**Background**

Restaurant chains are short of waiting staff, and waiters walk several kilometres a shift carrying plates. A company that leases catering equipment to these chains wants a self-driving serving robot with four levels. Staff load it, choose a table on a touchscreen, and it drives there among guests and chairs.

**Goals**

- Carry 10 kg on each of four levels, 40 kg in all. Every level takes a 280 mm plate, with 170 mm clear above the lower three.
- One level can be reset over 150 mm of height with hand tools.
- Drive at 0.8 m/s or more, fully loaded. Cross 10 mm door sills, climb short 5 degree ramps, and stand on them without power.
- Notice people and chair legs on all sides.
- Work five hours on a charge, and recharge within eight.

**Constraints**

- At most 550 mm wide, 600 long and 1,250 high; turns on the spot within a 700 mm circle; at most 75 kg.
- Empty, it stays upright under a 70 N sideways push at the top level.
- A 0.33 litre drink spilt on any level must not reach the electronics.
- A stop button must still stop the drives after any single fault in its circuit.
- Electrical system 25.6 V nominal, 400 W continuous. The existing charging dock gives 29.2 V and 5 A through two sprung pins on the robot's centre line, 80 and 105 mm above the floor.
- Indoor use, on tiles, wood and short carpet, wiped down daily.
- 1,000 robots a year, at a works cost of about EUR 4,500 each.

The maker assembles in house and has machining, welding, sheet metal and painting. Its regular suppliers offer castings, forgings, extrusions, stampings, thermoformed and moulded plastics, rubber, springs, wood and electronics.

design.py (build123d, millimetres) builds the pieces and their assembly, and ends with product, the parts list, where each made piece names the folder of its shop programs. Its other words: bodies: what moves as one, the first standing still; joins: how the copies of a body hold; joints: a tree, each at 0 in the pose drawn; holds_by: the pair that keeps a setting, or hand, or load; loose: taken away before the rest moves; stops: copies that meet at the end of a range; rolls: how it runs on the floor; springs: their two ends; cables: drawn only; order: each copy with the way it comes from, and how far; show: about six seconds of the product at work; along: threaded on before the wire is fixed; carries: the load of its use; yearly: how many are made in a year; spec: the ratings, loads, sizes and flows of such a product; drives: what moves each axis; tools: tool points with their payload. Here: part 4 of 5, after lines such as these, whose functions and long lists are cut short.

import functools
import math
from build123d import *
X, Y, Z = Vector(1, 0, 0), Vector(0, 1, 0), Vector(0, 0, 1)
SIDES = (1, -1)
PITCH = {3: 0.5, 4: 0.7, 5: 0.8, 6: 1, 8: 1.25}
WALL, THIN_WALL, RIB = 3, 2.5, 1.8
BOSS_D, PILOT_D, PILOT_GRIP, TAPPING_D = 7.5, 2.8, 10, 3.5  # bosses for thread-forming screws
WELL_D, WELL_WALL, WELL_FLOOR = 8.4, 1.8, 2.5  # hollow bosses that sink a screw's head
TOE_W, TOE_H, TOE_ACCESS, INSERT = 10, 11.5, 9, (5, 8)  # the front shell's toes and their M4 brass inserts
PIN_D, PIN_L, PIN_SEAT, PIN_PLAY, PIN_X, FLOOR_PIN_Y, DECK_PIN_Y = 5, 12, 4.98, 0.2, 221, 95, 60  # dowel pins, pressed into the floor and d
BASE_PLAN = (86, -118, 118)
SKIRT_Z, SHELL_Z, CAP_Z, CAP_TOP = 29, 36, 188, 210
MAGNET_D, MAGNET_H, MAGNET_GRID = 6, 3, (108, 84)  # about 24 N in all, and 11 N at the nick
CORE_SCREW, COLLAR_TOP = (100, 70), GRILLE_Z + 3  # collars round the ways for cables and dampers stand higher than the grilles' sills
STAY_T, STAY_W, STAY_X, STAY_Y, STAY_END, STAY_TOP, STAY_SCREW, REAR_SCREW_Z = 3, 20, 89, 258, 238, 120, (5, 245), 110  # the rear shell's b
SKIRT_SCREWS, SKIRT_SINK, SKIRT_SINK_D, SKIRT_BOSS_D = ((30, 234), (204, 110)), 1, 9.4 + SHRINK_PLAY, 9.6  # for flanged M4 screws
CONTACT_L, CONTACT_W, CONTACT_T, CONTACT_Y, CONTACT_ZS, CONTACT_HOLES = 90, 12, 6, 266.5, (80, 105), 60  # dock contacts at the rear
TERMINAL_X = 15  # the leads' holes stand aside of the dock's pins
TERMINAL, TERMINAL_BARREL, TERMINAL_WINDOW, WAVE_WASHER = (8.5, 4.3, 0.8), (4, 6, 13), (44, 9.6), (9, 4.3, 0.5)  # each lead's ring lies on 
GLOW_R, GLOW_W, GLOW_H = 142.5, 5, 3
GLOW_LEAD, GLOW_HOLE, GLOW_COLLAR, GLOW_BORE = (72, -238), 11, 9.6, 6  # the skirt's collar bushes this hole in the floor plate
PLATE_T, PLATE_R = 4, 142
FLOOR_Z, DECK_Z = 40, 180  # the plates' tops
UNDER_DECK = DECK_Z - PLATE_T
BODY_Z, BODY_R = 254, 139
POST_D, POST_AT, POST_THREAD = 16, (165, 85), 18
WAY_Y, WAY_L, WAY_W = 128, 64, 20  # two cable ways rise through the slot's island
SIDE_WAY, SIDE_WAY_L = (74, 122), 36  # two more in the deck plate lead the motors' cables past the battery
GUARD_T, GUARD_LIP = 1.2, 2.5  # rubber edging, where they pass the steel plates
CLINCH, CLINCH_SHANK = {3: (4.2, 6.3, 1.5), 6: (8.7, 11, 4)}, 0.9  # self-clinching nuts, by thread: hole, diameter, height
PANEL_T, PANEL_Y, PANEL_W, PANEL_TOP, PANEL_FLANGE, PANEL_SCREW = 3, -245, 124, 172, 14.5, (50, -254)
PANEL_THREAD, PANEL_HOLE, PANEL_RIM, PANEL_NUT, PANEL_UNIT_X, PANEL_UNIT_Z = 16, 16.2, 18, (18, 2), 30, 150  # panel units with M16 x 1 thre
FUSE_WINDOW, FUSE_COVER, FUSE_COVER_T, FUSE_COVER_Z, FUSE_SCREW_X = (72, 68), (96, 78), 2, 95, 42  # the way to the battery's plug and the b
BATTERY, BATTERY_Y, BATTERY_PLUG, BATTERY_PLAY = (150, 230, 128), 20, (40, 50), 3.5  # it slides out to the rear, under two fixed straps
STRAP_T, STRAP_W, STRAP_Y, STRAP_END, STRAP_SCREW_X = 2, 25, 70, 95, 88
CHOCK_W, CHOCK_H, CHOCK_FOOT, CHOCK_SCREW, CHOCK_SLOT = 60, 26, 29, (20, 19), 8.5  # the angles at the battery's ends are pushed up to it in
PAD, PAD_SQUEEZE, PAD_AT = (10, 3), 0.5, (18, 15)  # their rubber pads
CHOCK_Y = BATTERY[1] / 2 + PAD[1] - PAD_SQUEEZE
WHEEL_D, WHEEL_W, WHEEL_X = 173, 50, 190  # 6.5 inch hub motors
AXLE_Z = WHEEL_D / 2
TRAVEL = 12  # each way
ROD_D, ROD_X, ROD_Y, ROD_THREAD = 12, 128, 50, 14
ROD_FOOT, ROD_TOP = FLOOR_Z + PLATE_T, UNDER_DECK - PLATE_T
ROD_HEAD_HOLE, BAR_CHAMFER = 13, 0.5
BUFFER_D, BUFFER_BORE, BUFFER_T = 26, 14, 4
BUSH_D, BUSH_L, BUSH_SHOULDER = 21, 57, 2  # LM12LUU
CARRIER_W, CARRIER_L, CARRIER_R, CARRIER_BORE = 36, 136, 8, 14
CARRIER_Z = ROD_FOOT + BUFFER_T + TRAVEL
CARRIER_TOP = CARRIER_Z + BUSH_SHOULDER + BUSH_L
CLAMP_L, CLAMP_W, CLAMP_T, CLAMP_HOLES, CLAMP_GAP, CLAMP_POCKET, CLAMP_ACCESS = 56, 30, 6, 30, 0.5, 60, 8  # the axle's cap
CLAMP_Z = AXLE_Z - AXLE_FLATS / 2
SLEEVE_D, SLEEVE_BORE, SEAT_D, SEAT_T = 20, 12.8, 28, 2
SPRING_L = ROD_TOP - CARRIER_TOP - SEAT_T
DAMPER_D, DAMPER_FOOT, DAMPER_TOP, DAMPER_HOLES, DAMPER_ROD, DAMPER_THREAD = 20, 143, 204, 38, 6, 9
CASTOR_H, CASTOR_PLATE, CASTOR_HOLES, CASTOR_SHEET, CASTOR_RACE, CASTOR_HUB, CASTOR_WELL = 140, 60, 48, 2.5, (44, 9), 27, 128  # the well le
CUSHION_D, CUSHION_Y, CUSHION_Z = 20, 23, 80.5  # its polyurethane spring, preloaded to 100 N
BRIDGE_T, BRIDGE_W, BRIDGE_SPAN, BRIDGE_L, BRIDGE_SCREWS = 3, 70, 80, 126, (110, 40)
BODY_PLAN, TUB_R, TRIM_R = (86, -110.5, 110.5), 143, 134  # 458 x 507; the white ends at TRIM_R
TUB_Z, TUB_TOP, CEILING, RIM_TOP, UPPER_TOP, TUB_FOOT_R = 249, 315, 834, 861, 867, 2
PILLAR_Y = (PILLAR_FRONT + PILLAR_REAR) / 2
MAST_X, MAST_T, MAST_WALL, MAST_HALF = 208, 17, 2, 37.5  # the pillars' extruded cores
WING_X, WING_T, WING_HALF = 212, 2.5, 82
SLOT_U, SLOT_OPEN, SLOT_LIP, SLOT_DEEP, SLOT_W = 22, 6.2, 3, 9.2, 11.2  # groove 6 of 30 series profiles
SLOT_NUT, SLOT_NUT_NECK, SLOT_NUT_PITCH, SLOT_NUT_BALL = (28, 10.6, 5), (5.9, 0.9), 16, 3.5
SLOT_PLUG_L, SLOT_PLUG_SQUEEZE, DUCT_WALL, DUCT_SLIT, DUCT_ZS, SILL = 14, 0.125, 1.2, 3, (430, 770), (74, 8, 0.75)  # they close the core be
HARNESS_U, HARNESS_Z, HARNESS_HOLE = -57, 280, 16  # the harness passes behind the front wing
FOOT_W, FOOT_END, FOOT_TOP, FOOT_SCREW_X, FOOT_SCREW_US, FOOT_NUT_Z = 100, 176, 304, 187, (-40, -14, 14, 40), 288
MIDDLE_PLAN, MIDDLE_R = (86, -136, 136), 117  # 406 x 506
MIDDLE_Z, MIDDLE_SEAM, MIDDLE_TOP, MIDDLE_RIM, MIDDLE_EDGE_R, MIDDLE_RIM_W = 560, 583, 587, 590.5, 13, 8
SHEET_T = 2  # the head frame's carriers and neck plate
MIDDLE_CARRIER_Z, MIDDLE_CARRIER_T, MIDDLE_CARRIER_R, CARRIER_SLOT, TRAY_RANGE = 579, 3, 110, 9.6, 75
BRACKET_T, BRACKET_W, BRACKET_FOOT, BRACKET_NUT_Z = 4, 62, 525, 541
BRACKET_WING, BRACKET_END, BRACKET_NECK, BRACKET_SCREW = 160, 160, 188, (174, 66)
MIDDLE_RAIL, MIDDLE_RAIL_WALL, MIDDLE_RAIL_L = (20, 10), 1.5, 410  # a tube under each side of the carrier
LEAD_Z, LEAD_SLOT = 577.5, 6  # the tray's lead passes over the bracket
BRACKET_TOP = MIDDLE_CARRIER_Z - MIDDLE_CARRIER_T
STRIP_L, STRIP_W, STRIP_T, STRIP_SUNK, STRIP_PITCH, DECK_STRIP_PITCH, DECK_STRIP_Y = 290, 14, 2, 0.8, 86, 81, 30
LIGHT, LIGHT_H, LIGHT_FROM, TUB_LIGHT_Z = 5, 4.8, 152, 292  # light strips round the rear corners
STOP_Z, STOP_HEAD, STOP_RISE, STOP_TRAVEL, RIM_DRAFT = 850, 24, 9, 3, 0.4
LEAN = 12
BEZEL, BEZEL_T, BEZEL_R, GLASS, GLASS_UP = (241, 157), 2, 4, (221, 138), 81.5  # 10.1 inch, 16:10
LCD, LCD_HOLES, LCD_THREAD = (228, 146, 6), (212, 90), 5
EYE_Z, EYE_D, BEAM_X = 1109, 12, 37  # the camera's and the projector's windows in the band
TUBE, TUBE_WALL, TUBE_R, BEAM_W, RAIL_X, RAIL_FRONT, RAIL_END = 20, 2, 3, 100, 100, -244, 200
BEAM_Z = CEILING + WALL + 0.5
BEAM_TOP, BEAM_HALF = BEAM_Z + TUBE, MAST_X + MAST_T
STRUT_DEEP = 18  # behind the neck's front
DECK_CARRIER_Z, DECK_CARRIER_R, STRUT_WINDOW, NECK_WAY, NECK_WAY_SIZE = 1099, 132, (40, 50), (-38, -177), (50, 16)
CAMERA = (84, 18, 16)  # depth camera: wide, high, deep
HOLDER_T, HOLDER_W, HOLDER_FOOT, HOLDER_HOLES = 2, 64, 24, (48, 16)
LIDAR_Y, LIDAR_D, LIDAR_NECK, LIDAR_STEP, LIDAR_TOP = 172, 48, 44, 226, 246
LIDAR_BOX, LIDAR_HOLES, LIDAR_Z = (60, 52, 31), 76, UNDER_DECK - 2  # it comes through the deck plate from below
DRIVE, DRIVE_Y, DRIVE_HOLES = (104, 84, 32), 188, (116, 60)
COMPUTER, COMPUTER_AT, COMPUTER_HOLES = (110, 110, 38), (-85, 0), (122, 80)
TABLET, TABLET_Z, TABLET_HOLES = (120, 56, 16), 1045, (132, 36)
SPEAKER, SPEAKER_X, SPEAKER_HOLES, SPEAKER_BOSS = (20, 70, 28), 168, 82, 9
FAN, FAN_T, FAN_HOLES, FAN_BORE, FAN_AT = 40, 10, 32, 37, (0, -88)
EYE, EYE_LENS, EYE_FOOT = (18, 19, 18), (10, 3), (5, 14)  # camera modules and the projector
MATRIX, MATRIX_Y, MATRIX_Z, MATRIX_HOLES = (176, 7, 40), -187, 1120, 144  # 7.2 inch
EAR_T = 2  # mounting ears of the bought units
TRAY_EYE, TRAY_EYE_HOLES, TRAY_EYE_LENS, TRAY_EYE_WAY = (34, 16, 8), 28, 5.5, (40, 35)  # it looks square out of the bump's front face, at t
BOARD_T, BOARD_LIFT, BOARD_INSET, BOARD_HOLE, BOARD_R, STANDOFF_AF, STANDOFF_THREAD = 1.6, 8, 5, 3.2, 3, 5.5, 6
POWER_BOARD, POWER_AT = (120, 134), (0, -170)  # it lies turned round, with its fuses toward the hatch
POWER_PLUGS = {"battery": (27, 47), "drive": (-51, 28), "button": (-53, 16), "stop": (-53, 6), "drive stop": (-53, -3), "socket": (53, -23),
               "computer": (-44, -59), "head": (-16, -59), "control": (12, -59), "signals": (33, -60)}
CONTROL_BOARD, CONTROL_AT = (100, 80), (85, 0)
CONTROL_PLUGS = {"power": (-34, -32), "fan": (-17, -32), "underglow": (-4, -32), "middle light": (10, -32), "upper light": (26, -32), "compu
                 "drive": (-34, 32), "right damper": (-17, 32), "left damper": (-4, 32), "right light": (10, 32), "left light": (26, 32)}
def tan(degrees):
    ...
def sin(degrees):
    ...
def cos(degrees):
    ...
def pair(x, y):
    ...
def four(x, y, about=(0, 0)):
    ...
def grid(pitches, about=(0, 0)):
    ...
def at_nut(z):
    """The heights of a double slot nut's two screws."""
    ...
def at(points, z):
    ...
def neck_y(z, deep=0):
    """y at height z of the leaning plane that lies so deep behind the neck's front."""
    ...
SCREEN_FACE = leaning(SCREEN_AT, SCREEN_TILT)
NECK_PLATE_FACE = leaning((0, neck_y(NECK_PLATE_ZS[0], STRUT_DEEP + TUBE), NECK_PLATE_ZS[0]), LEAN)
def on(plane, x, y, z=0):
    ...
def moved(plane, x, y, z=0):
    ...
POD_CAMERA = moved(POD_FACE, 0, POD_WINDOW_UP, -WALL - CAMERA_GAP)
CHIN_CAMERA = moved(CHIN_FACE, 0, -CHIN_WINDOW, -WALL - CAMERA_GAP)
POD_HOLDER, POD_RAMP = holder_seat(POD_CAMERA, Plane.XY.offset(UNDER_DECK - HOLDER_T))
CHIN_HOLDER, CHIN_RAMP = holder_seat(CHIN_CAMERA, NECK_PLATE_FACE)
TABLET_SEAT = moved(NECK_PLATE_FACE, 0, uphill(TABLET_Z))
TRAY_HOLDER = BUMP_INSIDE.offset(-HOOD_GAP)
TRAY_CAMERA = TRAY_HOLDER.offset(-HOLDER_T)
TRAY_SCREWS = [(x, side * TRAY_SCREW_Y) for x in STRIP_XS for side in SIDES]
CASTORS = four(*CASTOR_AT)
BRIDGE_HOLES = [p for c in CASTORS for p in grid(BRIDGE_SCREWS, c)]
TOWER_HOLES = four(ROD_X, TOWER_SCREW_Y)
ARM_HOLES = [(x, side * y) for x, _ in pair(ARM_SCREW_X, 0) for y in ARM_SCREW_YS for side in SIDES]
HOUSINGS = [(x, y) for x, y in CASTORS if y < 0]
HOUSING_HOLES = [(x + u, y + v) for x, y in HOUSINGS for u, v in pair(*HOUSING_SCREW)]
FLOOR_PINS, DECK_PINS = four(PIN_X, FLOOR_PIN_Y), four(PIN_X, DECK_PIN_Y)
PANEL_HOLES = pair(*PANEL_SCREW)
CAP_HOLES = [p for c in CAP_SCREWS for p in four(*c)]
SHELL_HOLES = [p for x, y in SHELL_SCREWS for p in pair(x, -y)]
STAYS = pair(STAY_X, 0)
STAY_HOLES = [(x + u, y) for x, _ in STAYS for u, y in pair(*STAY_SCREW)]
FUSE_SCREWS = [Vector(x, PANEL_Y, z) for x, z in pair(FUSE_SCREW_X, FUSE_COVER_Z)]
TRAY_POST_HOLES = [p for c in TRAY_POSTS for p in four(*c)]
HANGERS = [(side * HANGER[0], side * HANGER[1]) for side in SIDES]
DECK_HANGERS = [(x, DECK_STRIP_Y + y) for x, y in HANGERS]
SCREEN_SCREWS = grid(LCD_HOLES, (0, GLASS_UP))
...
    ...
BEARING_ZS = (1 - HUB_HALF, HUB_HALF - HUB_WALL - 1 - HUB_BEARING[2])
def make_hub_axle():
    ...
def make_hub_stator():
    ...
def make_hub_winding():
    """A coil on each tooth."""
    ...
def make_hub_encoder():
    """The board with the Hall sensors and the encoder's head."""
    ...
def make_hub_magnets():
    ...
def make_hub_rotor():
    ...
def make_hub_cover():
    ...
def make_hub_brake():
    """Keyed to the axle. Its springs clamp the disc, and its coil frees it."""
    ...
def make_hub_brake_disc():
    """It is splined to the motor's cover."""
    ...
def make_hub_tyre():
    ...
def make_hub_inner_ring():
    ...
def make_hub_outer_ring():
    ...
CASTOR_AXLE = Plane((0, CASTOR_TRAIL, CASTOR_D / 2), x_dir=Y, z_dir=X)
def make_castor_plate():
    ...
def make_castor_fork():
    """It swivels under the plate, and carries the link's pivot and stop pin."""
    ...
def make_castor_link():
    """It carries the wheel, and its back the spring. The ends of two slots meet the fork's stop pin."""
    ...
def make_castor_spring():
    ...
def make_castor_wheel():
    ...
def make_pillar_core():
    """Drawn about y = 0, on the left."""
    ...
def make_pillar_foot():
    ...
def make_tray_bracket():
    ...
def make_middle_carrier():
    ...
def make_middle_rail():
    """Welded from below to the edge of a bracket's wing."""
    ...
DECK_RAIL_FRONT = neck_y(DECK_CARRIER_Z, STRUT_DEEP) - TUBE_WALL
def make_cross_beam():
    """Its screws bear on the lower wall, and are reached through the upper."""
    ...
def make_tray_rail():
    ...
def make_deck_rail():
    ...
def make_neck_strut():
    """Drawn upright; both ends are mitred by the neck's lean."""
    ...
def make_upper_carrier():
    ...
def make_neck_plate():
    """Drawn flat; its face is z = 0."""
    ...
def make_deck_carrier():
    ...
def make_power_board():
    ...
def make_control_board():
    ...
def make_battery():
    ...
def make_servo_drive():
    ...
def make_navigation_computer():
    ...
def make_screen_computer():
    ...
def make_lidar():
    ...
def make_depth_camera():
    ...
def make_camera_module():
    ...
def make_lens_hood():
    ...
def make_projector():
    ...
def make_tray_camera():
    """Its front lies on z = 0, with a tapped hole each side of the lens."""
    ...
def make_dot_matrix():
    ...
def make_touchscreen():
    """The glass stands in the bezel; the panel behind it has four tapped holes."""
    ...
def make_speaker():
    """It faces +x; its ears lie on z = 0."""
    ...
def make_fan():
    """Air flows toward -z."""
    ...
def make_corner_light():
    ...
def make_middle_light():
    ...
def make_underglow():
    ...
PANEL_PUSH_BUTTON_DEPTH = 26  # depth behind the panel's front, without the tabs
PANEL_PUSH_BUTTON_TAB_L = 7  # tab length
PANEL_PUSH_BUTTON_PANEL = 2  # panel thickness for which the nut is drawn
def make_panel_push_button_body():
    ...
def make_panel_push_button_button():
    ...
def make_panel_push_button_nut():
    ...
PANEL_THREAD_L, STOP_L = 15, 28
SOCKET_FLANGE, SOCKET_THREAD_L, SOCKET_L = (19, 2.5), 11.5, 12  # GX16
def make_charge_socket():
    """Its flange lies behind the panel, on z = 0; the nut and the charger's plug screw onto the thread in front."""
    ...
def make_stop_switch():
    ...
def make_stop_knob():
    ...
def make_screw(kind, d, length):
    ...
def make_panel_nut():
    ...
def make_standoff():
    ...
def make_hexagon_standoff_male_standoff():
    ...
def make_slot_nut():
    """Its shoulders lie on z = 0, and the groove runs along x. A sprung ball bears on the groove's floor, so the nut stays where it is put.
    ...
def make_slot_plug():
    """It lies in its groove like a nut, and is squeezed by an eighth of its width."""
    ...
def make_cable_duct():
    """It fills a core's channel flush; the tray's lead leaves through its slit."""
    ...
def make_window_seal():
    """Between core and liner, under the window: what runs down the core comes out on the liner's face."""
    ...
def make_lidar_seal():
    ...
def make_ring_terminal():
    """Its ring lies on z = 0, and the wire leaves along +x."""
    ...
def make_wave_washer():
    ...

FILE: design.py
def make_edge_guard(length=WAY_L):
    """A length of rubber edging, as it lies in a cable way of a plate whose top is z = 0."""
    def way(grow):
        return way_face(grow, length=length)

    with BuildPart() as guard:
        add(plate(way(GUARD_T + GUARD_LIP), GUARD_T, PLATE_T + 2 * GUARD_T))
        add([plate(way(0), GUARD_T, PLATE_T + 2 * GUARD_T), plate(way(WAY_W), 0, PLATE_T) - plate(way(GUARD_T), 0, PLATE_T)], mode=Mode.SUBTRACT)
    return guard.part


def make_shell_pin():
    with BuildPart() as pin:
        with BuildSketch():
            Circle(PIN_D / 2)
        extrude(amount=PIN_L)
        chamfer(pin.edges().filter_by(GeomType.CIRCLE), BAR_CHAMFER)
    return pin.part


def make_battery_pad():
    with BuildPart() as pad:
        add(turned((0, 0), (0, -PAD[1]), (PAD[0] / 2 - 0.8, -PAD[1]), (PAD[0] / 2, 0)))
    return pad.part


@functools.cache
def make_clinch_nut(d):
    hole, across, high = CLINCH[d]
    with BuildPart() as nut:
        add([ring(across, d, 0, high), ring(hole, d, -CLINCH_SHANK, 0)])
    return nut.part


def make_insert():
    return ring(INSERT[0], 4, -INSERT[1], 0)


def make_magnet():
    with BuildPart() as magnet:
        with BuildSketch():
            Circle(MAGNET_D / 2)
        extrude(amount=MAGNET_H)
        chamfer(magnet.edges().filter_by(GeomType.CIRCLE), 0.2)
    return magnet.part


# ---------------------------------------------------------------- where the copies stand

HALVES = [Location(), Rot(0, 0, 180)]  # left and right, or front and rear
PILLARS = [Pos(0, PILLAR_Y) * half for half in HALVES]
HUBS = [half * Location((WHEEL_X, 0, AXLE_Z), (0, 90, 0)) for half in HALVES]
CASTOR_PLACES = [Location((x, y, 0), (0, 0, 180 if y > 0 else 0)) for x, y in CASTORS]  # each wheel trails toward the middle
POD_CAMERAS = [half * POD_CAMERA.location for half in HALVES]
PANEL_UNITS = [Plane((x, PANEL_Y, z), x_dir=X, z_dir=-Y).location for x, z in pair(-PANEL_UNIT_X, PANEL_UNIT_Z)]
POWER_PLACE = Location((*POWER_AT, FLOOR_Z + BOARD_LIFT), (0, 0, 180))
RIM_LEAN = RIM_DRAFT / (RIM_TOP - CEILING)
STOP_FACE = Plane((0, BODY_PLAN[2] + TUB_R - (RIM_TOP - STOP_Z) * RIM_LEAN, STOP_Z), x_dir=X, z_dir=(0, 1, -RIM_LEAN))
SOCKET, BUTTON_NUT = PANEL_UNITS[0] * Pos(0, 0, -PANEL_T), PANEL_UNITS[1] * Pos(0, 0, PANEL_PUSH_BUTTON_PANEL - PANEL_T)
CHOCKS = [Pos(0, BATTERY_Y, FLOOR_Z) * half * Pos(0, CHOCK_Y) for half in HALVES]
CONTACTS = [Plane((0, CONTACT_Y, z), x_dir=X, z_dir=Y).location for z in CONTACT_ZS]
TERMINALS = [Plane((TERMINAL_X, CONTACT_Y, z), x_dir=-X, z_dir=-Y).location for z in CONTACT_ZS]
SPEAKERS = [half * Pos(SPEAKER_X, 0, CAP_TOP + THIN_WALL + SPEAKER_BOSS) for half in HALVES]
CORNERS = [Location(), Rot(0, 180, 0)]


def standing(points, z):
    return [Pos(x, y, z) for x, y in points]


def driven(points, way):
    """Screws whose heads bear at the points and whose shanks point along way."""
    return [Plane(point, z_dir=-way).location for point in points]


def in_each(frames, places):
    return [frame * place for frame in frames for place in places]


def at_slots(x, heights):
    return in_each(PILLARS, [Plane((x, side * SLOT_U, z), x_dir=Z, z_dir=-X).location for z in heights for side in SIDES])


ON_RODS = in_each(HALVES, standing(RODS[:2], 0))
ON_FOOT = pair(HOLDER_HOLES[0] / 2, HOLDER_HOLES[1])
UNDER_CAMERA = driven([Vector(mouth) - Y * HOLDER_T for mouth in CAMERA_MOUTHS], Y)

PLACES = {
    "Wheel tower": HALVES,
    "Castor bridge": standing(CASTORS, 0),
    "Castor housing": standing(HOUSINGS, 0),
    **dict.fromkeys(("Battery strap", "Strap lining"), [Pos(0, BATTERY_Y + side * STRAP_Y) for side in SIDES]),
    "Shell bracket": standing(STAYS, 0),
    "Battery stop": CHOCKS,
    "Battery pad": in_each(CHOCKS, driven([(x, 0, z) for x, z in pair(*PAD_AT)], -Y)),
    "Edge guard": [Pos(0, side * WAY_Y, z) for z in (DECK_Z, BODY_Z) for side in SIDES],
    "Side guard": standing(pair(*SIDE_WAY), DECK_Z),
    "Shell pin": standing(FLOOR_PINS, SHELL_Z) + standing(DECK_PINS, UNDER_DECK),
    "Shell insert": driven(at(SHELL_HOLES, FLOOR_Z), Z),
    "Tower nut": in_each(HALVES, driven(at(TOWER_HOLES[:2], ROD_FOOT), -Z) + driven(at(TOWER_HOLES[:2] + ARM_HOLES[:4], ROD_TOP), Z)),
    "Castor nut": in_each(standing(CASTORS, 0), driven(at(CASTOR_SCREWS, CASTOR_H + BRIDGE_T), -Z)),
    "Bracket nut": driven(at(BRACKET_SCREWS, BRACKET_TOP - BRACKET_T), Z),
    "Neck nut": driven([p - NECK_PLATE_FACE.z_dir * SHEET_T for p in NECK_PLATE_SCREWS], NECK_PLATE_FACE.z_dir),
    "Module nut": driven(at(MODULE_SCREWS, DECK_CARRIER_Z - SHEET_T), Z),
    "Slot post": standing(four(*POST_AT), DECK_Z),
    "Post ring": standing(four(*POST_AT), CAP_TOP + THIN_WALL),
    "Wheel carrier": in_each(HALVES, [Pos(ROD_X, 0)]),
    "Axle cap": in_each(HALVES, [Pos(ROD_X, 0, CLAMP_Z - CLAMP_T)]),
    "Guide rod": in_each(ON_RODS, [Pos(0, 0, ROD_FOOT)]),
    "Buffer": in_each(ON_RODS, [Pos(0, 0, CARRIER_Z - BUFFER_T)]),
    "Linear bush": in_each(ON_RODS, [Pos(0, 0, CARRIER_TOP - BUSH_L)]),
    "Spring sleeve": in_each(ON_RODS, [Pos(0, 0, CARRIER_TOP)]),
    "Wheel spring": in_each(ON_RODS, [Pos(0, 0, CARRIER_TOP + SEAT_T)]),
    "Helper spring": driven(at(pair(ROD_X, 0), ROD_TOP), Z),
    **dict.fromkeys(("Damper", "Damper rod"), in_each(HALVES, [Pos(ROD_X, 0)])),
    "Damper cup": standing(pair(ROD_X, 0), CARRIER_TOP),
    **dict.fromkeys(("Hub axle", "Hub stator", "Hub winding", "Hub encoder", "Hub magnets", "Hub rotor", "Hub cover", "Hub tyre", "Hub brake", "Hub brake disc"), HUBS),
    **dict.fromkeys(("Hub inner ring", "Hub outer ring"), in_each(HUBS, [Pos(0, 0, z) for z in BEARING_ZS])),
    **dict.fromkeys(("Castor plate", "Castor fork", "Castor link"), CASTOR_PLACES),
    "Castor spring": in_each(CASTOR_PLACES, [Pos(0, CUSHION_Y, CUSHION_Z)]),
    "Castor wheel": in_each(CASTOR_PLACES, [CASTOR_AXLE.location]),
    "Dock contact": CONTACTS,
    "Ring terminal": TERMINALS,
    "Wave washer": in_each(TERMINALS, [Pos(0, 0, TERMINAL[2])]),
    "Magnet": [Plane((x, PANEL_Y, z), z_dir=-Y).location for x, z in MAGNETS],
    "Panel nut": [PANEL_UNITS[0] * Pos(0, 0, PANEL_NUT[1]), STOP_FACE.offset(-WALL).location],
    "Standoff": standing(POWER_SCREWS, FLOOR_Z) + standing(CONTROL_SCREWS, BODY_Z),
    "Tray standoff": standing(TRAY_POST_HOLES, BODY_Z),
    "Lidar": in_each(HALVES, [Pos(0, -LIDAR_Y, LIDAR_Z)]),
    "Lidar seal": in_each(HALVES, [Pos(0, -LIDAR_Y, (LIDAR_Z + LIDAR_BOX[2] + CAP_TOP - WALL) / 2)]),
    "Pod camera holder": in_each(HALVES, [POD_HOLDER.location]),
    "Depth camera": [*POD_CAMERAS, CHIN_CAMERA.location, REAR_CAMERA.location],
    "Wide-angle camera": EYES[2:],
    "Lens hood": in_each(EYES[2:4], driven([(0, -EYE[1] / 2, EYE_Z - DECK_CARRIER_Z)], Y)) + [TRAY_HOLDER.location],
    "Round glass": [face.location for window, face in BAND_WINDOWS if window is round_window],
    "Speaker": SPEAKERS,
    **dict.fromkeys(("Pillar core", "Pillar foot", "Tray bracket", "Cable duct", "Window seal"), PILLARS),
    "Middle rail": standing(pair(BRACKET_END - MIDDLE_RAIL[0] / 2, 0), BRACKET_TOP - MIDDLE_RAIL[1] / 2),
    "Slot plug": at_slots(MAST_X + SLOT_LIP, [BRACKET_NUT_Z - TRAY_RANGE - (SLOT_NUT[0] + SLOT_PLUG_L) / 2 - 0.5]),
    "Slot nut": at_slots(MAST_X + SLOT_LIP, [FOOT_NUT_Z]) + at_slots(MAST_X + SLOT_LIP, [BRACKET_NUT_Z]),
    "Tray rail": [Pos(x, y, BEAM_Z + TUBE / 2) for y in (RAIL_FRONT, PILLAR_Y + BEAM_W / 2) for x, _ in pair(RAIL_X, 0)],
    "Neck strut": [Location((x, y, BEAM_TOP), (-LEAN, 0, 0)) for x, y in pair(RAIL_X, neck_y(BEAM_TOP, STRUT_DEEP + TUBE / 2))],
    "Deck rail": standing(pair(RAIL_X, DECK_RAIL_FRONT), DECK_CARRIER_Z + TUBE / 2),

    "Tray strip": [Location((x, y, top - STRIP_SUNK), (0, 0, 90)) for top, _, strips, _ in TRAY_TOPS.values() for x, y in strips],
    "Corner light": in_each([Pos(0, 0, z + LIGHT_H / 2) for z in (TUB_LIGHT_Z, RIM_TOP - LIGHT)], CORNERS),
    "Middle light": in_each([Pos(0, 0, MIDDLE_SEAM - LIGHT + LIGHT_H / 2)], CORNERS),
}

# Screws: standard, diameter, length, places. Those that join metal to metal are fitted with medium threadlocker, but for the setting, battery, fuse cover and terminal screws.
# None goes near PC-ABS, which it cracks: the machine screws of covers have a dry nylon patch, and are tightened to 0.4 N m (M4, 9 MPa under the flange) or 0.12 N m (M3)
SCREWS = {
    "Cap screw": ("ISO4762", 6, 16, in_each(PLACES["Axle cap"], driven([(0, side * CLAMP_HOLES / 2, 0) for side in SIDES], Z))),
    "Rod screw": ("ISO4762", 6, 14, in_each(ON_RODS, driven([(0, 0, FLOOR_Z)], Z))),
    "Tower screw": ("ISO7380", 6, 12, driven(at(TOWER_HOLES, SHELL_Z), Z) + driven(at(TOWER_HOLES + ARM_HOLES, DECK_Z), -Z)),
    "Castor screw": ("ISO7380", 6, 10, in_each(PLACES["Castor bridge"], driven(at(CASTOR_SCREWS, CASTOR_H - CASTOR_SHEET), Z))),
    "Bridge screw": ("ISO7380", 4, 8, driven(at(BRIDGE_HOLES, DECK_Z), -Z)),
    "Housing screw": ("FLANGED", 4, 6, driven(at(HOUSING_HOLES, FLOOR_Z + THIN_WALL), -Z)),
    "Post screw": ("ISO4762", 8, 16, driven(at(four(*POST_AT), UNDER_DECK), Z) + driven(at(four(*POST_AT), BODY_Z), -Z)),
    "Strap screw": ("ISO7380", 4, 6, driven(at(STRAP_HOLES, FLOOR_Z + STRAP_T), -Z)),
    "Battery screw": ("ISO7380", 4, 6, in_each(CHOCKS, driven(at(pair(*CHOCK_SCREW), STRAP_T), -Z))),
    "Panel screw": ("ISO7380", 4, 8, driven(at(PANEL_HOLES, FLOOR_Z + PANEL_T), -Z)),
    "Board screw": ("ISO7380", 3, 6, in_each(PLACES["Standoff"], driven([(0, 0, BOARD_LIFT + BOARD_T)], -Z))),
    "Drive screw": ("ISO7380", 4, 6, driven(at(DRIVE_SCREWS, BODY_Z + EAR_T), -Z)),
    "Damper screw": ("ISO7380", 4, 6, driven(at(DAMPER_SCREWS, DECK_Z + EAR_T), -Z)),
    "Lidar screw": ("ISO7380", 4, 6, driven(at(LIDAR_SCREWS, LIDAR_Z), Z)),
    "Holder screw": ("ISO7380", 3, 6, in_each(PLACES["Pod camera holder"], driven(at(ON_FOOT, 0), Z)) + in_each([CHIN_HOLDER.location], driven(at(ON_FOOT, HOLDER_T), -Z))),
    "Camera screw": ("ISO7380", 3, 6, in_each(PLACES["Depth camera"], UNDER_CAMERA) + in_each([TRAY_HOLDER.location], standing(pair(TRAY_EYE_HOLES / 2, 0), 0))),
    "Contact screw": ("FLANGED", 4, 8, in_each(CONTACTS, driven(at(pair(CONTACT_HOLES / 2, 0), -THIN_WALL), Z))),
    "Terminal screw": ("ISO7380", 4, 6, in_each(PLACES["Wave washer"], [Pos(0, 0, WAVE_WASHER[2])])),
    "Shell screw": ("ISO7380", 4, 12, driven(at(SHELL_HOLES, SHELL_Z), Z)),
    "Rear screw": ("FLANGED", 4, 8, driven([(x, STAY_Y + WELL_FLOOR, REAR_SCREW_Z) for x, _ in STAYS], -Y)),
    "Shell bracket screw": ("ISO7380", 4, 8, driven(at(STAY_HOLES, FLOOR_Z + STAY_T), -Z)),
    "Fuse cover screw": ("ISO7380", 4, 6, driven([p - Y * FUSE_COVER_T for p in FUSE_SCREWS], Y)),
    "Skirt screw": ("FLANGED", 4, 10, driven(at(SKIRT_HOLES, SKIRT_Z + SKIRT_SINK), Z)),
    "Cover screw": ("ISO4762", 3, 6, driven(at(CAP_HOLES, DECK_Z + WELL_FLOOR), -Z)),
    "Core screw": ("TAPPING", TAPPING_D, 13, driven(at(four(*CORE_SCREW), CAP_TOP + THIN_WALL), -Z)),
    "Speaker screw": ("TAPPING", TAPPING_D, 9.5, in_each(SPEAKERS, driven([(0, side * SPEAKER_HOLES / 2, EAR_T) for side in SIDES], -Z))),
    "Computer screw": ("ISO7380", 4, 6, driven(at(COMPUTER_SCREWS, BODY_Z + EAR_T), -Z)),
    "Fan screw": ("ISO4762", 3, 14, driven(at(FAN_SCREWS, BODY_Z + FAN_T), -Z)),
    "Foot screw": ("ISO7380", 4, 8, driven(at(FOOT_SCREWS, BODY_Z + PLATE_T), -Z)),
    "Pillar screw": ("ISO4762", 5, 12, at_slots(MAST_X - PLATE_T, at_nut(FOOT_NUT_Z))),
    "Tub screw": ("FLANGED", 4, 8, driven(at(TUB_HOLES, BODY_Z + WALL), -Z)),
    "Liner screw": ("TAPPING", TAPPING_D, 13, [p for side in SIDES for p in driven([(side * (WING_X - WELL_FLOOR), y, z) for y, z in PILLAR_SCREWS], X * side)]),
    "Bottom tray screw": ("FLANGED", 4, 8, driven(at(TRAY_SCREWS, BODY_Z + WELL_FLOOR), -Z)),
    "Beam screw": ("ISO4762", 6, 20, driven(at(BEAM_SCREWS, BEAM_Z + TUBE_WALL), -Z)),
    "Screen computer screw": ("ISO7380", 3, 6, in_each([TABLET_SEAT.location], driven(at(grid(TABLET_HOLES), EAR_T), -Z))),
    "Module screw": ("ISO7380", 3, 6, driven(at(MODULE_SCREWS, DECK_CARRIER_Z + EAR_T), -Z)),
    "Screen screw": ("FLANGED", 3, 6, driven([on(SCREEN_FACE, x, up, -LCD[2] - THIN_WALL) for x, up in SCREEN_SCREWS], SCREEN_FACE.z_dir)),
    "Hanger screw": ("TAPPING", TAPPING_D, 9.5, driven(at(HANGERS, MIDDLE_CARRIER_Z) + at(HANGERS, BEAM_TOP + SHEET_T) + at(DECK_HANGERS, DECK_CARRIER_Z), -Z)),
    "Neck screw": ("TAPPING", TAPPING_D, 13, driven([neck_seat(x, z) + Y * WELL_FLOOR for x, z in NECK_SCREWS], -Y)),
    "Tray screw": ("TAPPING", TAPPING_D, 13, [p for _, seat, _, screws in list(TRAY_TOPS.values())[1:] for p in driven(at(screws, seat + WELL_FLOOR), -Z)]),
    "Bracket screw": ("ISO7380", 6, 12, driven(at(BRACKET_SCREWS, MIDDLE_CARRIER_Z), -Z)),
    "Setting screw": ("ISO7380", 5, 12, at_slots(MAST_X - BRACKET_T, at_nut(BRACKET_NUT_Z))),
}
PLACES.update({name: screw[3] for name, screw in SCREWS.items()})


def placed(name, piece=None):
    piece = piece or make_screw(*SCREWS[name][:3])
    return [place * piece for place in PLACES[name]]


if __name__ == "__main__":
    assembly = Compound(children=[
        make_floor_plate(),  # Floor plate-1
        make_deck_plate(),  # Deck plate-1
        make_body_plate(),  # Body plate-1
        make_service_panel(),  # Service panel-1
        Plane((0, PANEL_Y, FUSE_COVER_Z), x_dir=X, z_dir=-Y).location * make_fuse_cover(),  # Fuse cover-1
        *placed("Shell bracket", make_shell_bracket()),  # Shell bracket
        *placed("Wheel tower", make_wheel_tower()),  # Wheel tower
        *placed("Castor bridge", make_castor_bridge()),  # Castor bridge
        *placed("Castor housing", make_castor_housing()),  # Castor housing
        *placed("Battery strap", make_battery_strap()),  # Battery strap
        *placed("Battery stop", make_battery_stop()),  # Battery stop
        *placed("Slot post", make_slot_post()),  # Slot post
        *placed("Post ring", make_post_ring()),  # Post ring
        *placed("Wheel carrier", make_wheel_carrier()),  # Wheel carrier
        *placed("Axle cap", make_axle_cap()),  # Axle cap
        *placed("Guide rod", make_guide_rod()),  # Guide rod
        *placed("Buffer", make_buffer()),  # Buffer
        *placed("Linear bush", make_linear_bush()),  # Linear bush
        *placed("Spring sleeve", make_spring_sleeve()),  # Spring sleeve
        *placed("Wheel spring", make_wheel_spring()),  # Wheel spring
        *placed("Helper spring", make_helper_spring()),  # Helper spring
        *placed("Damper", make_damper()),  # Damper
        *placed("Damper rod", make_damper_rod()),  # Damper rod
        *placed("Damper cup", make_damper_cup()),  # Damper cup
        *placed("Hub axle", make_hub_axle()),  # Hub axle
        *placed("Hub stator", make_hub_stator()),  # Hub stator
        *placed("Hub winding", make_hub_winding()),  # Hub winding
        *placed("Hub encoder", make_hub_encoder()),  # Hub encoder
        *placed("Hub magnets", make_hub_magnets()),  # Hub magnets
        *placed("Hub rotor", make_hub_rotor()),  # Hub rotor
        *placed("Hub cover", make_hub_cover()),  # Hub cover
        *placed("Hub tyre", make_hub_tyre()),  # Hub tyre
        *placed("Hub brake", make_hub_brake()),  # Hub brake
        *placed("Hub brake disc", make_hub_brake_disc()),  # Hub brake disc
        *placed("Hub inner ring", make_hub_inner_ring()),  # Hub inner ring
        *placed("Hub outer ring", make_hub_outer_ring()),  # Hub outer ring
        *placed("Castor plate", make_castor_plate()),  # Castor plate
        *placed("Castor fork", make_castor_fork()),  # Castor fork
        *placed("Castor link", make_castor_link()),  # Castor link
        *placed("Castor spring", make_castor_spring()),  # Castor spring
        *placed("Castor wheel", make_castor_wheel()),  # Castor wheel
        make_skirt(),  # Skirt-1
        make_front_shell(),  # Front shell-1
        HALVES[1] * make_rear_shell(),  # Rear shell-1
        make_hatch(),  # Hatch-1
        make_cap(),  # Cap-1
        make_slot_core(),  # Slot core-1
        make_tub_front(),  # Tub front-1
        HALVES[1] * make_tub_rear(),  # Tub rear-1
        make_left_pillar_cover(),  # Left pillar cover-1
        make_right_pillar_cover(),  # Right pillar cover-1
        make_left_liner(),  # Left liner-1
        make_right_liner(),  # Right liner-1
        make_bottom_tray(),  # Bottom tray-1
        make_tray_seal(),  # Tray seal-1
        make_middle_carrier(),  # Middle carrier-1
        make_middle_shell(),  # Middle shell-1
        make_middle_tray(),  # Middle tray-1
        make_upper_carrier(),  # Upper carrier-1
        make_upper_shell(),  # Upper shell-1
        make_upper_tray(),  # Upper tray-1
        make_neck_front(),  # Neck front-1
        make_neck_rear(),  # Neck rear-1
        make_deck_carrier(),  # Deck carrier-1
        make_deck_shell(),  # Deck shell-1
        make_band(),  # Band-1
        make_band_seal(),  # Band seal-1
        *placed("Round glass", make_round_glass()),  # Round glass
        BAND_WINDOWS[1][1].location * make_square_glass(),  # Square glass-1
        BAND_WINDOWS[3][1].location * make_long_glass(),  # Long glass-1
        make_deck_top(),  # Deck top-1
        SCREEN_FACE.location * make_bezel(),  # Bezel-1
        Pos(0, PILLAR_Y, BEAM_Z + TUBE / 2) * make_cross_beam(),  # Cross beam-1
        NECK_PLATE_FACE.location * make_neck_plate(),  # Neck plate-1
        CHIN_HOLDER.location * make_chin_camera_holder(),  # Chin camera holder-1
        make_tray_camera_holder(),  # Tray camera holder-1
        *placed("Pillar core", make_pillar_core()),  # Pillar core
        *placed("Pillar foot", make_pillar_foot()),  # Pillar foot
        *placed("Tray bracket", make_tray_bracket()),  # Tray bracket
        *placed("Middle rail", make_middle_rail()),  # Middle rail
        *placed("Tray rail", make_tray_rail()),  # Tray rail
        *placed("Neck strut", make_neck_strut()),  # Neck strut
        *placed("Deck rail", make_deck_rail()),  # Deck rail
        *placed("Tray strip", make_tray_strip()),  # Tray strip
        *placed("Pod camera holder", make_pod_camera_holder()),  # Pod camera holder
        *placed("Dock contact", make_dock_contact()),  # Dock contact
        Pos(0, BATTERY_Y, FLOOR_Z) * make_battery(),  # Battery-1
        POWER_PLACE * make_power_board(),  # Power board-1
        Pos(*CONTROL_AT, BODY_Z + BOARD_LIFT) * make_control_board(),  # Control board-1
        Pos(0, DRIVE_Y, BODY_Z) * make_servo_drive(),  # Servo drive-1
        Pos(*COMPUTER_AT, BODY_Z) * make_navigation_computer(),  # Navigation computer-1
        TABLET_SEAT.location * make_screen_computer(),  # Screen computer-1
        moved(SCREEN_FACE, 0, GLASS_UP).location * make_touchscreen(),  # Touchscreen-1
        Pos(*FAN_AT, BODY_Z) * make_fan(),  # Fan-1
        EYES[0] * make_camera_module(),  # Colour camera-1
        EYES[1] * make_projector(),  # Projector-1
        TRAY_CAMERA.location * make_tray_camera(),  # Tray camera-1
        make_dot_matrix(),  # Dot matrix-1
        make_underglow(),  # Underglow-1
        PANEL_UNITS[1] * make_panel_push_button_body(),  # Power switch-1
        PANEL_UNITS[1] * make_panel_push_button_button(),  # Power button-1
        BUTTON_NUT * make_panel_push_button_nut(),  # Power switch nut-1
        SOCKET * make_charge_socket(),  # Charge socket-1
        STOP_FACE.location * make_stop_switch(),  # Stop switch-1
        STOP_FACE.location * make_stop_knob(),  # Stop knob-1
        *placed("Wide-angle camera", make_camera_module()),  # Wide-angle camera
        *placed("Depth camera", make_depth_camera()),  # Depth camera
        *placed("Lidar", make_lidar()),  # Lidar
        *placed("Speaker", make_speaker()),  # Speaker
        *placed("Corner light", make_corner_light()),  # Corner light
        *placed("Middle light", make_middle_light()),  # Middle light
        *placed("Panel nut", make_panel_nut()),  # Panel nut
        *placed("Standoff", make_standoff()),  # Standoff
        *placed("Slot nut", make_slot_nut()),  # Slot nut
        *placed("Slot plug", make_slot_plug()),  # Slot plug
        *placed("Cable duct", make_cable_duct()),  # Cable duct
        *placed("Window seal", make_window_seal()),  # Window seal
        *placed("Tray standoff", make_hexagon_standoff_male_standoff()),  # Tray standoff
        *placed("Lidar seal", make_lidar_seal()),  # Lidar seal
        *placed("Lens hood", make_lens_hood()),  # Lens hood
        *placed("Strap lining", make_strap_lining()),  # Strap lining
        *placed("Ring terminal", make_ring_terminal()),  # Ring terminal
        *placed("Wave washer", make_wave_washer()),  # Wave washer
        *placed("Magnet", make_magnet()),  # Magnet
        *placed("Edge guard", make_edge_guard()),  # Edge guard
        *placed("Side guard", make_edge_guard(SIDE_WAY_L)),  # Side guard
        *placed("Shell pin", make_shell_pin()),  # Shell pin
        *placed("Battery pad", make_battery_pad()),  # Battery pad
        *placed("Shell insert", make_insert()),  # Shell insert
        *placed("Tower nut", make_clinch_nut(6)),  # Tower nut
        *placed("Castor nut", make_clinch_nut(6)),  # Castor nut
        *placed("Bracket nut", make_clinch_nut(6)),  # Bracket nut
        *placed("Neck nut", make_clinch_nut(3)),  # Neck nut
        *placed("Module nut", make_clinch_nut(3)),  # Module nut
        *placed("Cap screw"),  # Cap screw
        *placed("Rod screw"),  # Rod screw
        *placed("Tower screw"),  # Tower screw
        *placed("Castor screw"),  # Castor screw
        *placed("Bridge screw"),  # Bridge screw
        *placed("Post screw"),  # Post screw
        *placed("Strap screw"),  # Strap screw
        *placed("Battery screw"),  # Battery screw
        *placed("Panel screw"),  # Panel screw
        *placed("Board screw"),  # Board screw
        *placed("Drive screw"),  # Drive screw
        *placed("Damper screw"),  # Damper screw
        *placed("Lidar screw"),  # Lidar screw
        *placed("Holder screw"),  # Holder screw
        *placed("Camera screw"),  # Camera screw
        *placed("Contact screw"),  # Contact screw
        *placed("Shell screw"),  # Shell screw
        *placed("Terminal screw"),  # Terminal screw
        *placed("Rear screw"),  # Rear screw
        *placed("Housing screw"),  # Housing screw
        *placed("Shell bracket screw"),  # Shell bracket screw
        *placed("Fuse cover screw"),  # Fuse cover screw
        *placed("Screen screw"),  # Screen screw
        *placed("Hanger screw"),  # Hanger screw
        *placed("Skirt screw"),  # Skirt screw
        *placed("Cover screw"),  # Cover screw
        *placed("Core screw"),  # Core screw
        *placed("Speaker screw"),  # Speaker screw
        *placed("Computer screw"),  # Computer screw
        *placed("Fan screw"),  # Fan screw
        *placed("Foot screw"),  # Foot screw
        *placed("Pillar screw"),  # Pillar screw
        *placed("Tub screw"),  # Tub screw
        *placed("Liner screw"),  # Liner screw
        *placed("Bottom tray screw"),  # Bottom tray screw
        *placed("Beam screw"),  # Beam screw
        *placed("Screen computer screw"),  # Screen computer screw
        *placed("Module screw"),  # Module screw
        *placed("Neck screw"),  # Neck screw
        *placed("Tray screw"),  # Tray screw
        *placed("Bracket screw"),  # Bracket screw
        *placed("Setting screw"),  # Setting screw
    ])

# ---------------------------------------------------------------- the product


def copies(name, first=1, last=None):
    return [f"{name}-{k}" for k in range(first, (last or len(PLACES[name])) + 1)]


def share(name, k, shares=2):
    """The copies that belong to the k-th of several like units."""
    each = len(PLACES[name]) // shares
    return copies(name, each * (k - 1) + 1, each * k)


def numbers(vector):
    return [round(v, 4) for v in vector]


def made(material, finish, *names):
    return {name: {"folder": name.lower().replace(" ", "_"), "material": material, "finish": finish} for name in names}


def bought(what, material, finish, grams, **more):
    return {"bought": what, "material": material, "finish": finish, "grams": grams, **more}


def thread(male, d, start, end, pitch=None):
    return {"male": male, "d": d, "pitch": pitch or PITCH[d], "from": numbers(start), "to": numbers(end)}


def put(names, way, travel):
    return {"put": names if isinstance(names, list) else [names], "from": numbers(way), "travel": travel}


def put_along(names, *moves):
    return {"put": names if isinstance(names, list) else [names], "path": [numbers(move) for move in moves]}


def first(name):
    return {"put": [name]}


def group(name, *steps):
    return {"group": name, "steps": list(steps)}


def screw_in(names, travel=None):
    """Each screw comes along its own axis; those that point the same way make one step."""
    names, ways = copies(names) if isinstance(names, str) else names, {}
    for copy in names:
        name, k = copy.rsplit("-", 1)
        ways.setdefault(tuple(numbers(Plane(PLACES[name][int(k) - 1]).z_dir)), []).append(copy)
    return [put(same, way, travel or SCREWS[name][2] + 2) for way, same in ways.items()]


HUB = "hub servo motor 6.5 inch, 24 V 150 W, 4.5 N m, with Hall sensors, 1024-line encoder and spring-applied brake 5 N m, 24 V 18 W"
DAMPER = "adjustable oil damper 20 x 28 stroke, ball end, with valve motor 12 V 1 W"
CASTOR = "sprung swivel castor with trailing link, top plate 60 x 60, holes 48 x 48, 75 x 25 polyurethane, offset 18, stroke 12, 35 N/mm, 75 kg"
BUTTON = "panel push button 16 mm, latching, flush, 3 A"
STOP = "emergency stop button 16 mm, 24 mm head, twist release, 2 NC"
PANEL_THREADS = [thread(True, PANEL_THREAD, (0, 0, 0), (0, 0, -PANEL_THREAD_L), 1)]
WHITE, BLACK, GRAPHITE, TRAY_GREY, POWDER = "#f2f2f2 plastic", "#1b1b1c plastic", "#3b3e42 plastic", "#33302e plastic", "black paint"
HUB_FIXED = ("Hub axle", "Hub stator", "Hub winding", "Hub encoder", "Hub inner ring", "Hub brake")
HUB_TURNING = ("Hub rotor", "Hub cover", "Hub magnets", "Hub tyre", "Hub outer ring", "Hub brake disc")
SPRUNG = ("Wheel carrier", "Axle cap", "Cap screw", "Linear bush", "Spring sleeve", "Buffer", "Damper rod", "Damper cup", *HUB_FIXED)
WHEEL_SIDES = list(zip((1, 2), ("left", "right"), SIDES))
CASTOR_NAMES = list(enumerate(("rear left", "front left", "rear right", "front right"), 1))
TRAY_LOAD = 10  # kg on each level


def standard(kind, d, length):
    if kind != "FLANGED":
        return {"bought": f"{kind} {'' if kind == 'TAPPING' else 'M'}{d}x{length}"}
    return bought(f"flanged button head socket screw M{d} x {length}, with nylon patch", "steel", "blackened steel", round(make_screw(kind, d, length).volume * 0.00785, 1),
                  threads=[thread(True, d, (0, 0, 0), (0, 0, -length))])


def wheel_unit(k, name, side):
    """The carrier with its motor and springs goes into the tower from outside, low down, where each spring gives only 2 mm. The rods follow from above."""
    out = X * side
    return [
        group(f"{name} slide", first(f"Wheel carrier-{k}"), put(share("Linear bush", k), Z, BUSH_L + 2), put(f"Damper cup-{k}", Z, 15),
              put([copy for piece in HUB_FIXED + HUB_TURNING for copy in share(piece, k)], out, CARRIER_W + 5),
              put(f"Axle cap-{k}", -Z, 25), *screw_in(share("Cap screw", k)), put(share("Spring sleeve", k), Z, 5), put(share("Wheel spring", k), Z, SPRING_L), put(share("Buffer", k), -Z, 10)),
        group(f"{name} drive", first(f"Wheel tower-{k}"), *screw_in(share("Tower nut", k), 5), put(f"Helper spring-{k}", -Z, 10), put_along(f"@{name} slide", -Z * TRAVEL, out * 60),
              put(share("Guide rod", k), Z, 140), *screw_in(share("Rod screw", k))),
    ]


def camera_unit(name, k, holder):
    return group(name, first(holder), put(f"Depth camera-{k}", Plane(PLACES["Depth camera"][k - 1]).y_dir, 20), *screw_in(share("Camera screw", k, 5)))


# The harness
BEND = 3.6  # radius, in cable diameters
RISER_X, RISER_Z, UNDER_UPPER = WING_X + 8, HARNESS_Z - 10, BEAM_Z + TUBE / 2
FRONT_RISER, REAR_RISER = PILLAR_Y + HARNESS_U, PILLAR_Y - HARNESS_U
GANGWAY = 87  # between the battery's straps and a wheel tower
DRIVE_FRONT, BATTERY_REAR, NAV_Y, ON_DECK = DRIVE_Y - DRIVE[1] / 2, BATTERY_Y + BATTERY[1] / 2 + 4, COMPUTER[1] / 2, DECK_CARRIER_Z + 12
PLUG_Z, LEAD_X = FLOOR_Z + BATTERY_PLUG[1], MIDDLE_PLAN[0] + MIDDLE_CARRIER_R + 2.2


def cable(d, *way, finish="black rubber"):
    """A cable along its corners, which are rounded. A name in the way is the body that carries the corners after it."""
    body, corners = "chassis", []
    for item in way:
        if isinstance(item, str):
            body = item
        else:
            corners.append((body, Vector(item)))
    runs = [(b - a).normalized() for (_, a), (_, b) in zip(corners, corners[1:])]
    points = [(*corners[0], runs[0])]
    for (body, corner), before, after in zip(corners[1:], runs, runs[1:]):
        reach = BEND * d * tan(before.get_angle(after) / 2)
        points += [(body, corner - before * reach, before), (body, corner + after * reach, after)]
    points.append((*corners[-1], runs[-1]))
    return {"d": d, "finish": finish, "through": [[body, numbers(point), numbers(run)] for body, point, run in points]}

def off_power(plug, z, dx=0, dy=0):
    """From a plug of the power board straight up to z."""
    x, y, _ = on(Plane(POWER_PLACE), POWER_PLUGS[plug][0] + dx, POWER_PLUGS[plug][1] + dy)
    return (x, y, FLOOR_Z + BOARD_LIFT + BOARD_T), (x, y, z)


def off_control(plug, z):
    x, y = CONTROL_AT[0] + CONTROL_PLUGS[plug][0], CONTROL_AT[1] + CONTROL_PLUGS[plug][1]
    return (x, y, BODY_Z + BOARD_LIFT + BOARD_T), (x, y, z)


def upright(x, y, start, end):
    return (x, y, start), (x, y, end)


def up_to_drive(x, lane, over_deck):
    """From a gangway up through the deck plate, across it to the rear cable way, and up into the servo drive's front."""
    y = SIDE_WAY[1] + 1
    return (x, y, over_deck), *upright(lane, y, over_deck, BODY_Z + 22), (lane, DRIVE_FRONT, BODY_Z + 22)


def up_pillar(side, y):
    """Slantwise through the hole in a core's wing, and up behind it."""
    return (side * (WING_X - 4.5), y, RISER_Z), *upright(side * RISER_X, y, RISER_Z + 22, UNDER_UPPER)


def up_neck(side):
    """From a pillar's top, up beside a strut and across its front to the screen computer."""
    x = side * (RAIL_X + 19)
    return ((side * 165, FRONT_RISER, UNDER_UPPER), (x, -170, UNDER_UPPER), *[(u, neck_y(z, deep), z) for u, z, deep in ((x, UNDER_UPPER, 28), (x, 900, 28), (x, 945, 11), (side * 75, 970, 11), (side * 48, 990, 31))],
            on(TABLET_SEAT, side * 48, -TABLET[1] / 2, 7))


def off_tablet(lane):
    """Up through the deck carrier's slot."""
    x = NECK_WAY[0] + 17.5 - 5 * lane
    return on(TABLET_SEAT, x, TABLET[1] / 2, 7), (x, neck_y(ON_DECK, 31), ON_DECK), (x, -152 + 5 * min(lane, 5), ON_DECK)


def into_eye(k):
    return [on(Plane(EYES[k]), 0, EYE[1] / 2 + back, ON_DECK - DECK_CARRIER_Z) for back in (26, 0)]


def round_corner(plan, radius, angle, z, side=1):
    return side * (plan[0] + radius * cos(angle)), plan[2] + radius * sin(angle), z


def light_link(plan, radius, z, *body):
    """From the left corner light to the right one, under both."""
    ends = [[round_corner(plan, radius, 85, z - drop, side) for drop in (0, 10)] for side in SIDES]
    return cable(2.5, *body, *ends[0], (0, plan[2] + radius - 34, z - 10), *ends[1][::-1])


def sensor_leads(end):
    """From the lidar and the pod's depth camera at one end to the navigation computer."""
    plug = on(POD_CAMERA, -CAMERA[0] / 2, 0, -CAMERA[2] / 2)
    y, z = -end * plug.Y, plug.Z
    return [cable(4, (-19, end * (LIDAR_Y - LIDAR_BOX[1] / 2), z), *upright(-19, end * WAY_Y, z, 278), (-19, end * 98, 278), (-70, end * 85, 278), (-70, end * NAV_Y, 278)),
            cable(3.5, (plug.X, y, z), (-60, y, z), (-60, end * WAY_Y, z), *upright(-26.5, end * WAY_Y, z, 270), (-26.5, end * 101, 270), (-90, end * 95, 270), (-90, end * NAV_Y, 270))]


HARNESS = [
    # 25.6 V
    cable(6, *off_power("battery", 104, dy=3.6), (-58, -145, 104), (-GANGWAY, -110, 92), (-GANGWAY, -70, 67), (-GANGWAY, 70, 67), (-GANGWAY, 120, PLUG_Z), (-GANGWAY, 165, PLUG_Z),
          (-BATTERY_PLUG[0], 165, PLUG_Z), (-BATTERY_PLUG[0], BATTERY_REAR, PLUG_Z), finish="red rubber"),
    cable(6, *off_power("drive", 100, dy=3.6), (60, -140, 100), (GANGWAY, -110, 90), (GANGWAY, -70, 58), (GANGWAY, 70, 58), (GANGWAY - 7, SIDE_WAY[1] + 1, 58), *up_to_drive(GANGWAY - 7, -1, 187), finish="red rubber"),
    *[cable(6, f"{name} carrier", (side * (WHEEL_X - 8), 0, AXLE_Z), (side * GANGWAY, 0, AXLE_Z), "chassis", (side * GANGWAY, 60, 135), (side * GANGWAY, SIDE_WAY[1] + 1, 135), *up_to_drive(side * GANGWAY, side * 9 - 1, 195))
      for _, name, side in WHEEL_SIDES],
    cable(4, *off_power("socket", PANEL_UNIT_Z), (-PANEL_UNIT_X, -200, PANEL_UNIT_Z), (-PANEL_UNIT_X, PANEL_Y + PANEL_T + SOCKET_L, PANEL_UNIT_Z)),
    *[cable(3, *off_power("dock", 76 + 5 * k, dy=-4 * k), (-GANGWAY, -105, 76 + 5 * k), (-GANGWAY, -70, 52 + 6 * k), (-GANGWAY, 90, 52 + 6 * k), (-GANGWAY, 110, 66 + 6 * k), (-82, 142, 76 + 6 * k), (-58, 152, z), (-58, 215, z), (TERMINAL_X - 24, 240, z),
            *[on(Plane(TERMINALS[k]), TERMINAL_BARREL[2] + out, 0, TERMINAL_BARREL[0] / 2) for out in (11, 0)], finish=("black rubber", "red rubber")[k]) for k, z in enumerate(CONTACT_ZS)],
    cable(3, *off_power("button", PANEL_UNIT_Z), (PANEL_UNIT_X, -192, PANEL_UNIT_Z), (PANEL_UNIT_X, PANEL_Y + PANEL_PUSH_BUTTON_DEPTH + PANEL_PUSH_BUTTON_TAB_L, PANEL_UNIT_Z)),
    cable(3.5, *off_power("stop", 122), *upright(9, -WAY_Y + 5, 130, 274), (30, -62, 274), (150, -62, 274), (150, REAR_RISER - 2, RISER_Z), *up_pillar(1, REAR_RISER - 2), (160, REAR_RISER - 2, UNDER_UPPER),
          (160, 180, UNDER_UPPER), (0, 190, STOP_Z), on(STOP_FACE, 0, 0, -STOP_L), finish="yellow rubber"),
    cable(3, *off_power("drive stop", 112), *upright(-2, -WAY_Y + 5, 120, 290), (-2, 90, 290), (26, 115, 283), (26, DRIVE_FRONT, 283), finish="yellow rubber"),
    # 12 V
    cable(5, *off_power("computer", 140), *upright(-10, -WAY_Y, 146, 286), (-10, -85, 286), (-50, -80, 280), (-50, -NAV_Y, 280)),
    cable(5, *off_power("head", 96), *upright(1, -WAY_Y - 4, 146, 294), (62, -142, 284), (105, FRONT_RISER, RISER_Z), *up_pillar(1, FRONT_RISER), *up_neck(1)),
    cable(4, *off_power("control", 100), *upright(16, -WAY_Y, 146, 283), (30, -80, 283), *off_control("power", 283)[::-1]),
    # Control board
    cable(3, *off_power("signals", 100), *upright(10, -WAY_Y - 6, 156, 288), (18, -60, 288), *off_control("signals", 288)[::-1]),
    cable(3, *off_control("computer", 279), (COMPUTER_AT[0] + COMPUTER[0] / 2, 0, 279)),
    cable(4, *off_control("drive", 283), (32, 95, 283), (32, DRIVE_FRONT, 283), finish="purple rubber"),
    cable(3, *off_control("battery", 280), (16, 50, 272), *upright(16, WAY_Y + 5, 268, 200), (50, 130, 200), *upright(GANGWAY - 4, 129, 200, 112), (70, 165, PLUG_Z), (BATTERY_PLUG[0], 165, PLUG_Z),
          (BATTERY_PLUG[0], BATTERY_REAR, PLUG_Z), finish="purple rubber"),
    cable(2.5, *off_control("left damper", 277), (28, 100, 277), *upright(24, WAY_Y + 2, 277, 184), (50, 108, 184), (ROD_X, 108, 192), (ROD_X, DAMPER_D / 2, 192)),
    cable(2.5, *off_control("right damper", 277), (20, 96, 277), *upright(20, WAY_Y - 4, 277, 184), (0, 108, 184), (-ROD_X, 108, 192), (-ROD_X, DAMPER_D / 2, 192)),
    cable(2.5, *off_control("fan", 282), (60, FAN_AT[1], 278), (36, FAN_AT[1], BODY_Z + FAN_T / 2), (FAN / 2, FAN_AT[1], BODY_Z + FAN_T / 2)),
    cable(2.5, *off_control("underglow", 290), (30, -100, 290), *upright(24, -WAY_Y, 290, 158), *upright(GLOW_LEAD[0], GLOW_LEAD[1] + 1, 135, SKIRT_Z - 8), (GLOW_LEAD[0], BASE_PLAN[1] - GLOW_R + GLOW_W, SKIRT_Z - GLOW_H / 2)),
    cable(2.5, *off_control("left light", 294), (170, 150, 294), round_corner(BODY_PLAN, TUB_R - LIGHT, 25, 294)),
    cable(2.5, *off_control("right light", 294), (80, 100, 294), (-150, 100, 294), (-170, 150, 294), round_corner(BODY_PLAN, TUB_R - LIGHT, 25, 294, -1)),
    cable(2.5, *off_control("upper light", 285), (150, REAR_RISER + 2, 285), (180, REAR_RISER + 2, RISER_Z), *up_pillar(1, REAR_RISER + 2), (195, REAR_RISER + 2, UNDER_UPPER), (195, 140, UNDER_UPPER - 3),
          *[round_corner(BODY_PLAN, TUB_R - LIGHT + 0.5, 25, z) for z in (UNDER_UPPER - 3, RIM_TOP - LIGHT)]),
    light_link(BODY_PLAN, TUB_R - LIGHT + 0.2, RIM_TOP - LIGHT),
    # The middle tray's lead rolls in a loop in the left core's duct
    cable(2.5, *off_control("middle light", 285), (184, PILLAR_Y + 3, 285), (195, PILLAR_Y + 10, 310), *upright(MAST_X + 10, PILLAR_Y + 10, 318, 735), (MAST_X + 10, PILLAR_Y - 10, 735), "middle tray", (MAST_X + 10, PILLAR_Y - 10, 620),
          *upright(MAST_X + 10, PILLAR_Y, 600, LEAD_Z), (LEAD_X, PILLAR_Y, LEAD_Z), (LEAD_X, LIGHT_FROM, MIDDLE_SEAM - LIGHT / 2)),
    light_link(MIDDLE_PLAN, MIDDLE_R - LIGHT, MIDDLE_SEAM - LIGHT, "middle tray"),
    # Navigation computer
    *sensor_leads(-1), *sensor_leads(1),
    *[cable(2.5, (side * (SPEAKER_X - SPEAKER[0] / 2), 31, 228), (side * 60, 31, 228), *upright(side * 8, 72, 228, 270), (side * 8, 22 - side * 6, 270), (COMPUTER_AT[0] + COMPUTER[0] / 2, 22 - side * 6, 270)) for side in SIDES],
    cable(5, (-125, -NAV_Y, RISER_Z), (-125, FRONT_RISER, RISER_Z), *up_pillar(-1, FRONT_RISER), *up_neck(-1), finish="blue rubber"),
    # Screen computer
    cable(2, *[on(TABLET_SEAT, 10, -TABLET[1] / 2 - down, 7) for down in (0, 14)], on(SCREEN_FACE, 10, 72, -LCD[2])),
    cable(3.5, *[on(TABLET_SEAT, -10, -TABLET[1] / 2 - down, 7) for down in (0, 22)], *[on(CHIN_CAMERA, -10, 0, -CAMERA[2] - back) for back in (25, 0)]),
    cable(2.5, *off_tablet(0), *into_eye(0)),
    cable(2.5, *off_tablet(1), (20, -147, ON_DECK), *into_eye(1)),
    cable(2.5, *off_tablet(2), (60, -132, ON_DECK + 14), (130, -40, ON_DECK + 14), *into_eye(2)),
    cable(2.5, *off_tablet(3), (10, -105, ON_DECK), (10, 180, ON_DECK), *into_eye(4)),
    cable(2.5, *off_tablet(4), (0, -100, ON_DECK), (0, 180, ON_DECK), *[on(TRAY_CAMERA, 0, TRAY_EYE[1] / 2 + up, -TRAY_EYE[2] / 2) for up in (27, 0)]),
    cable(3, *off_tablet(5), (-10, -95, ON_DECK), (-10, 180, ON_DECK), *[on(REAR_CAMERA, 0, 0, -CAMERA[2] - back) for back in (22, 0)]),
    cable(2.5, *off_tablet(6), (-50.5, -127, ON_DECK + 30), (-50.5, MATRIX_Y + MATRIX[1], ON_DECK + 30)),
    cable(2.5, *off_tablet(7), (-75, -100, ON_DECK + 14), (-130, -40, ON_DECK + 14), *into_eye(3)),
]

product = {
    "name": "Four-level serving robot",
    "yearly": 1000,
    "pieces": {
        **made("PC-ABS", WHITE, "Front shell", "Rear shell", "Hatch", "Tub front", "Tub rear", "Left pillar cover", "Right pillar cover", "Middle shell", "Upper shell"),
        **made("PC-ABS", BLACK, "Skirt", "Cap", "Slot core", "Left liner", "Right liner", "Castor housing"),
        **made("PC-ABS", TRAY_GREY, "Bottom tray", "Middle tray", "Upper tray", "Deck top"),
        **made("PC-ABS", GRAPHITE, "Neck front", "Neck rear", "Deck shell"),
        **made("PC-ABS", "#7d7d80 plastic", "Bezel"),
        **made("PC", "#0c0c0d plastic", "Band"),
        **made("rubber EPDM", "black rubber", "Tray strip", "Buffer", "Helper spring", "Post ring"),
        **made("mild steel S235", POWDER, "Floor plate", "Deck plate", "Body plate", "Wheel tower", "Castor bridge", "Service panel", "Battery strap", "Battery stop", "Shell bracket", "Pillar foot", "Middle rail",
               "Cross beam", "Tray rail", "Neck strut", "Deck rail", "Upper carrier", "Neck plate", "Deck carrier"),
        **made("structural steel S355", POWDER, "Tray bracket"),
        **made("structural steel S355", "zinc steel", "Axle cap"),
        **made("free-cutting steel 11SMnPb30", "zinc steel", "Slot post"),
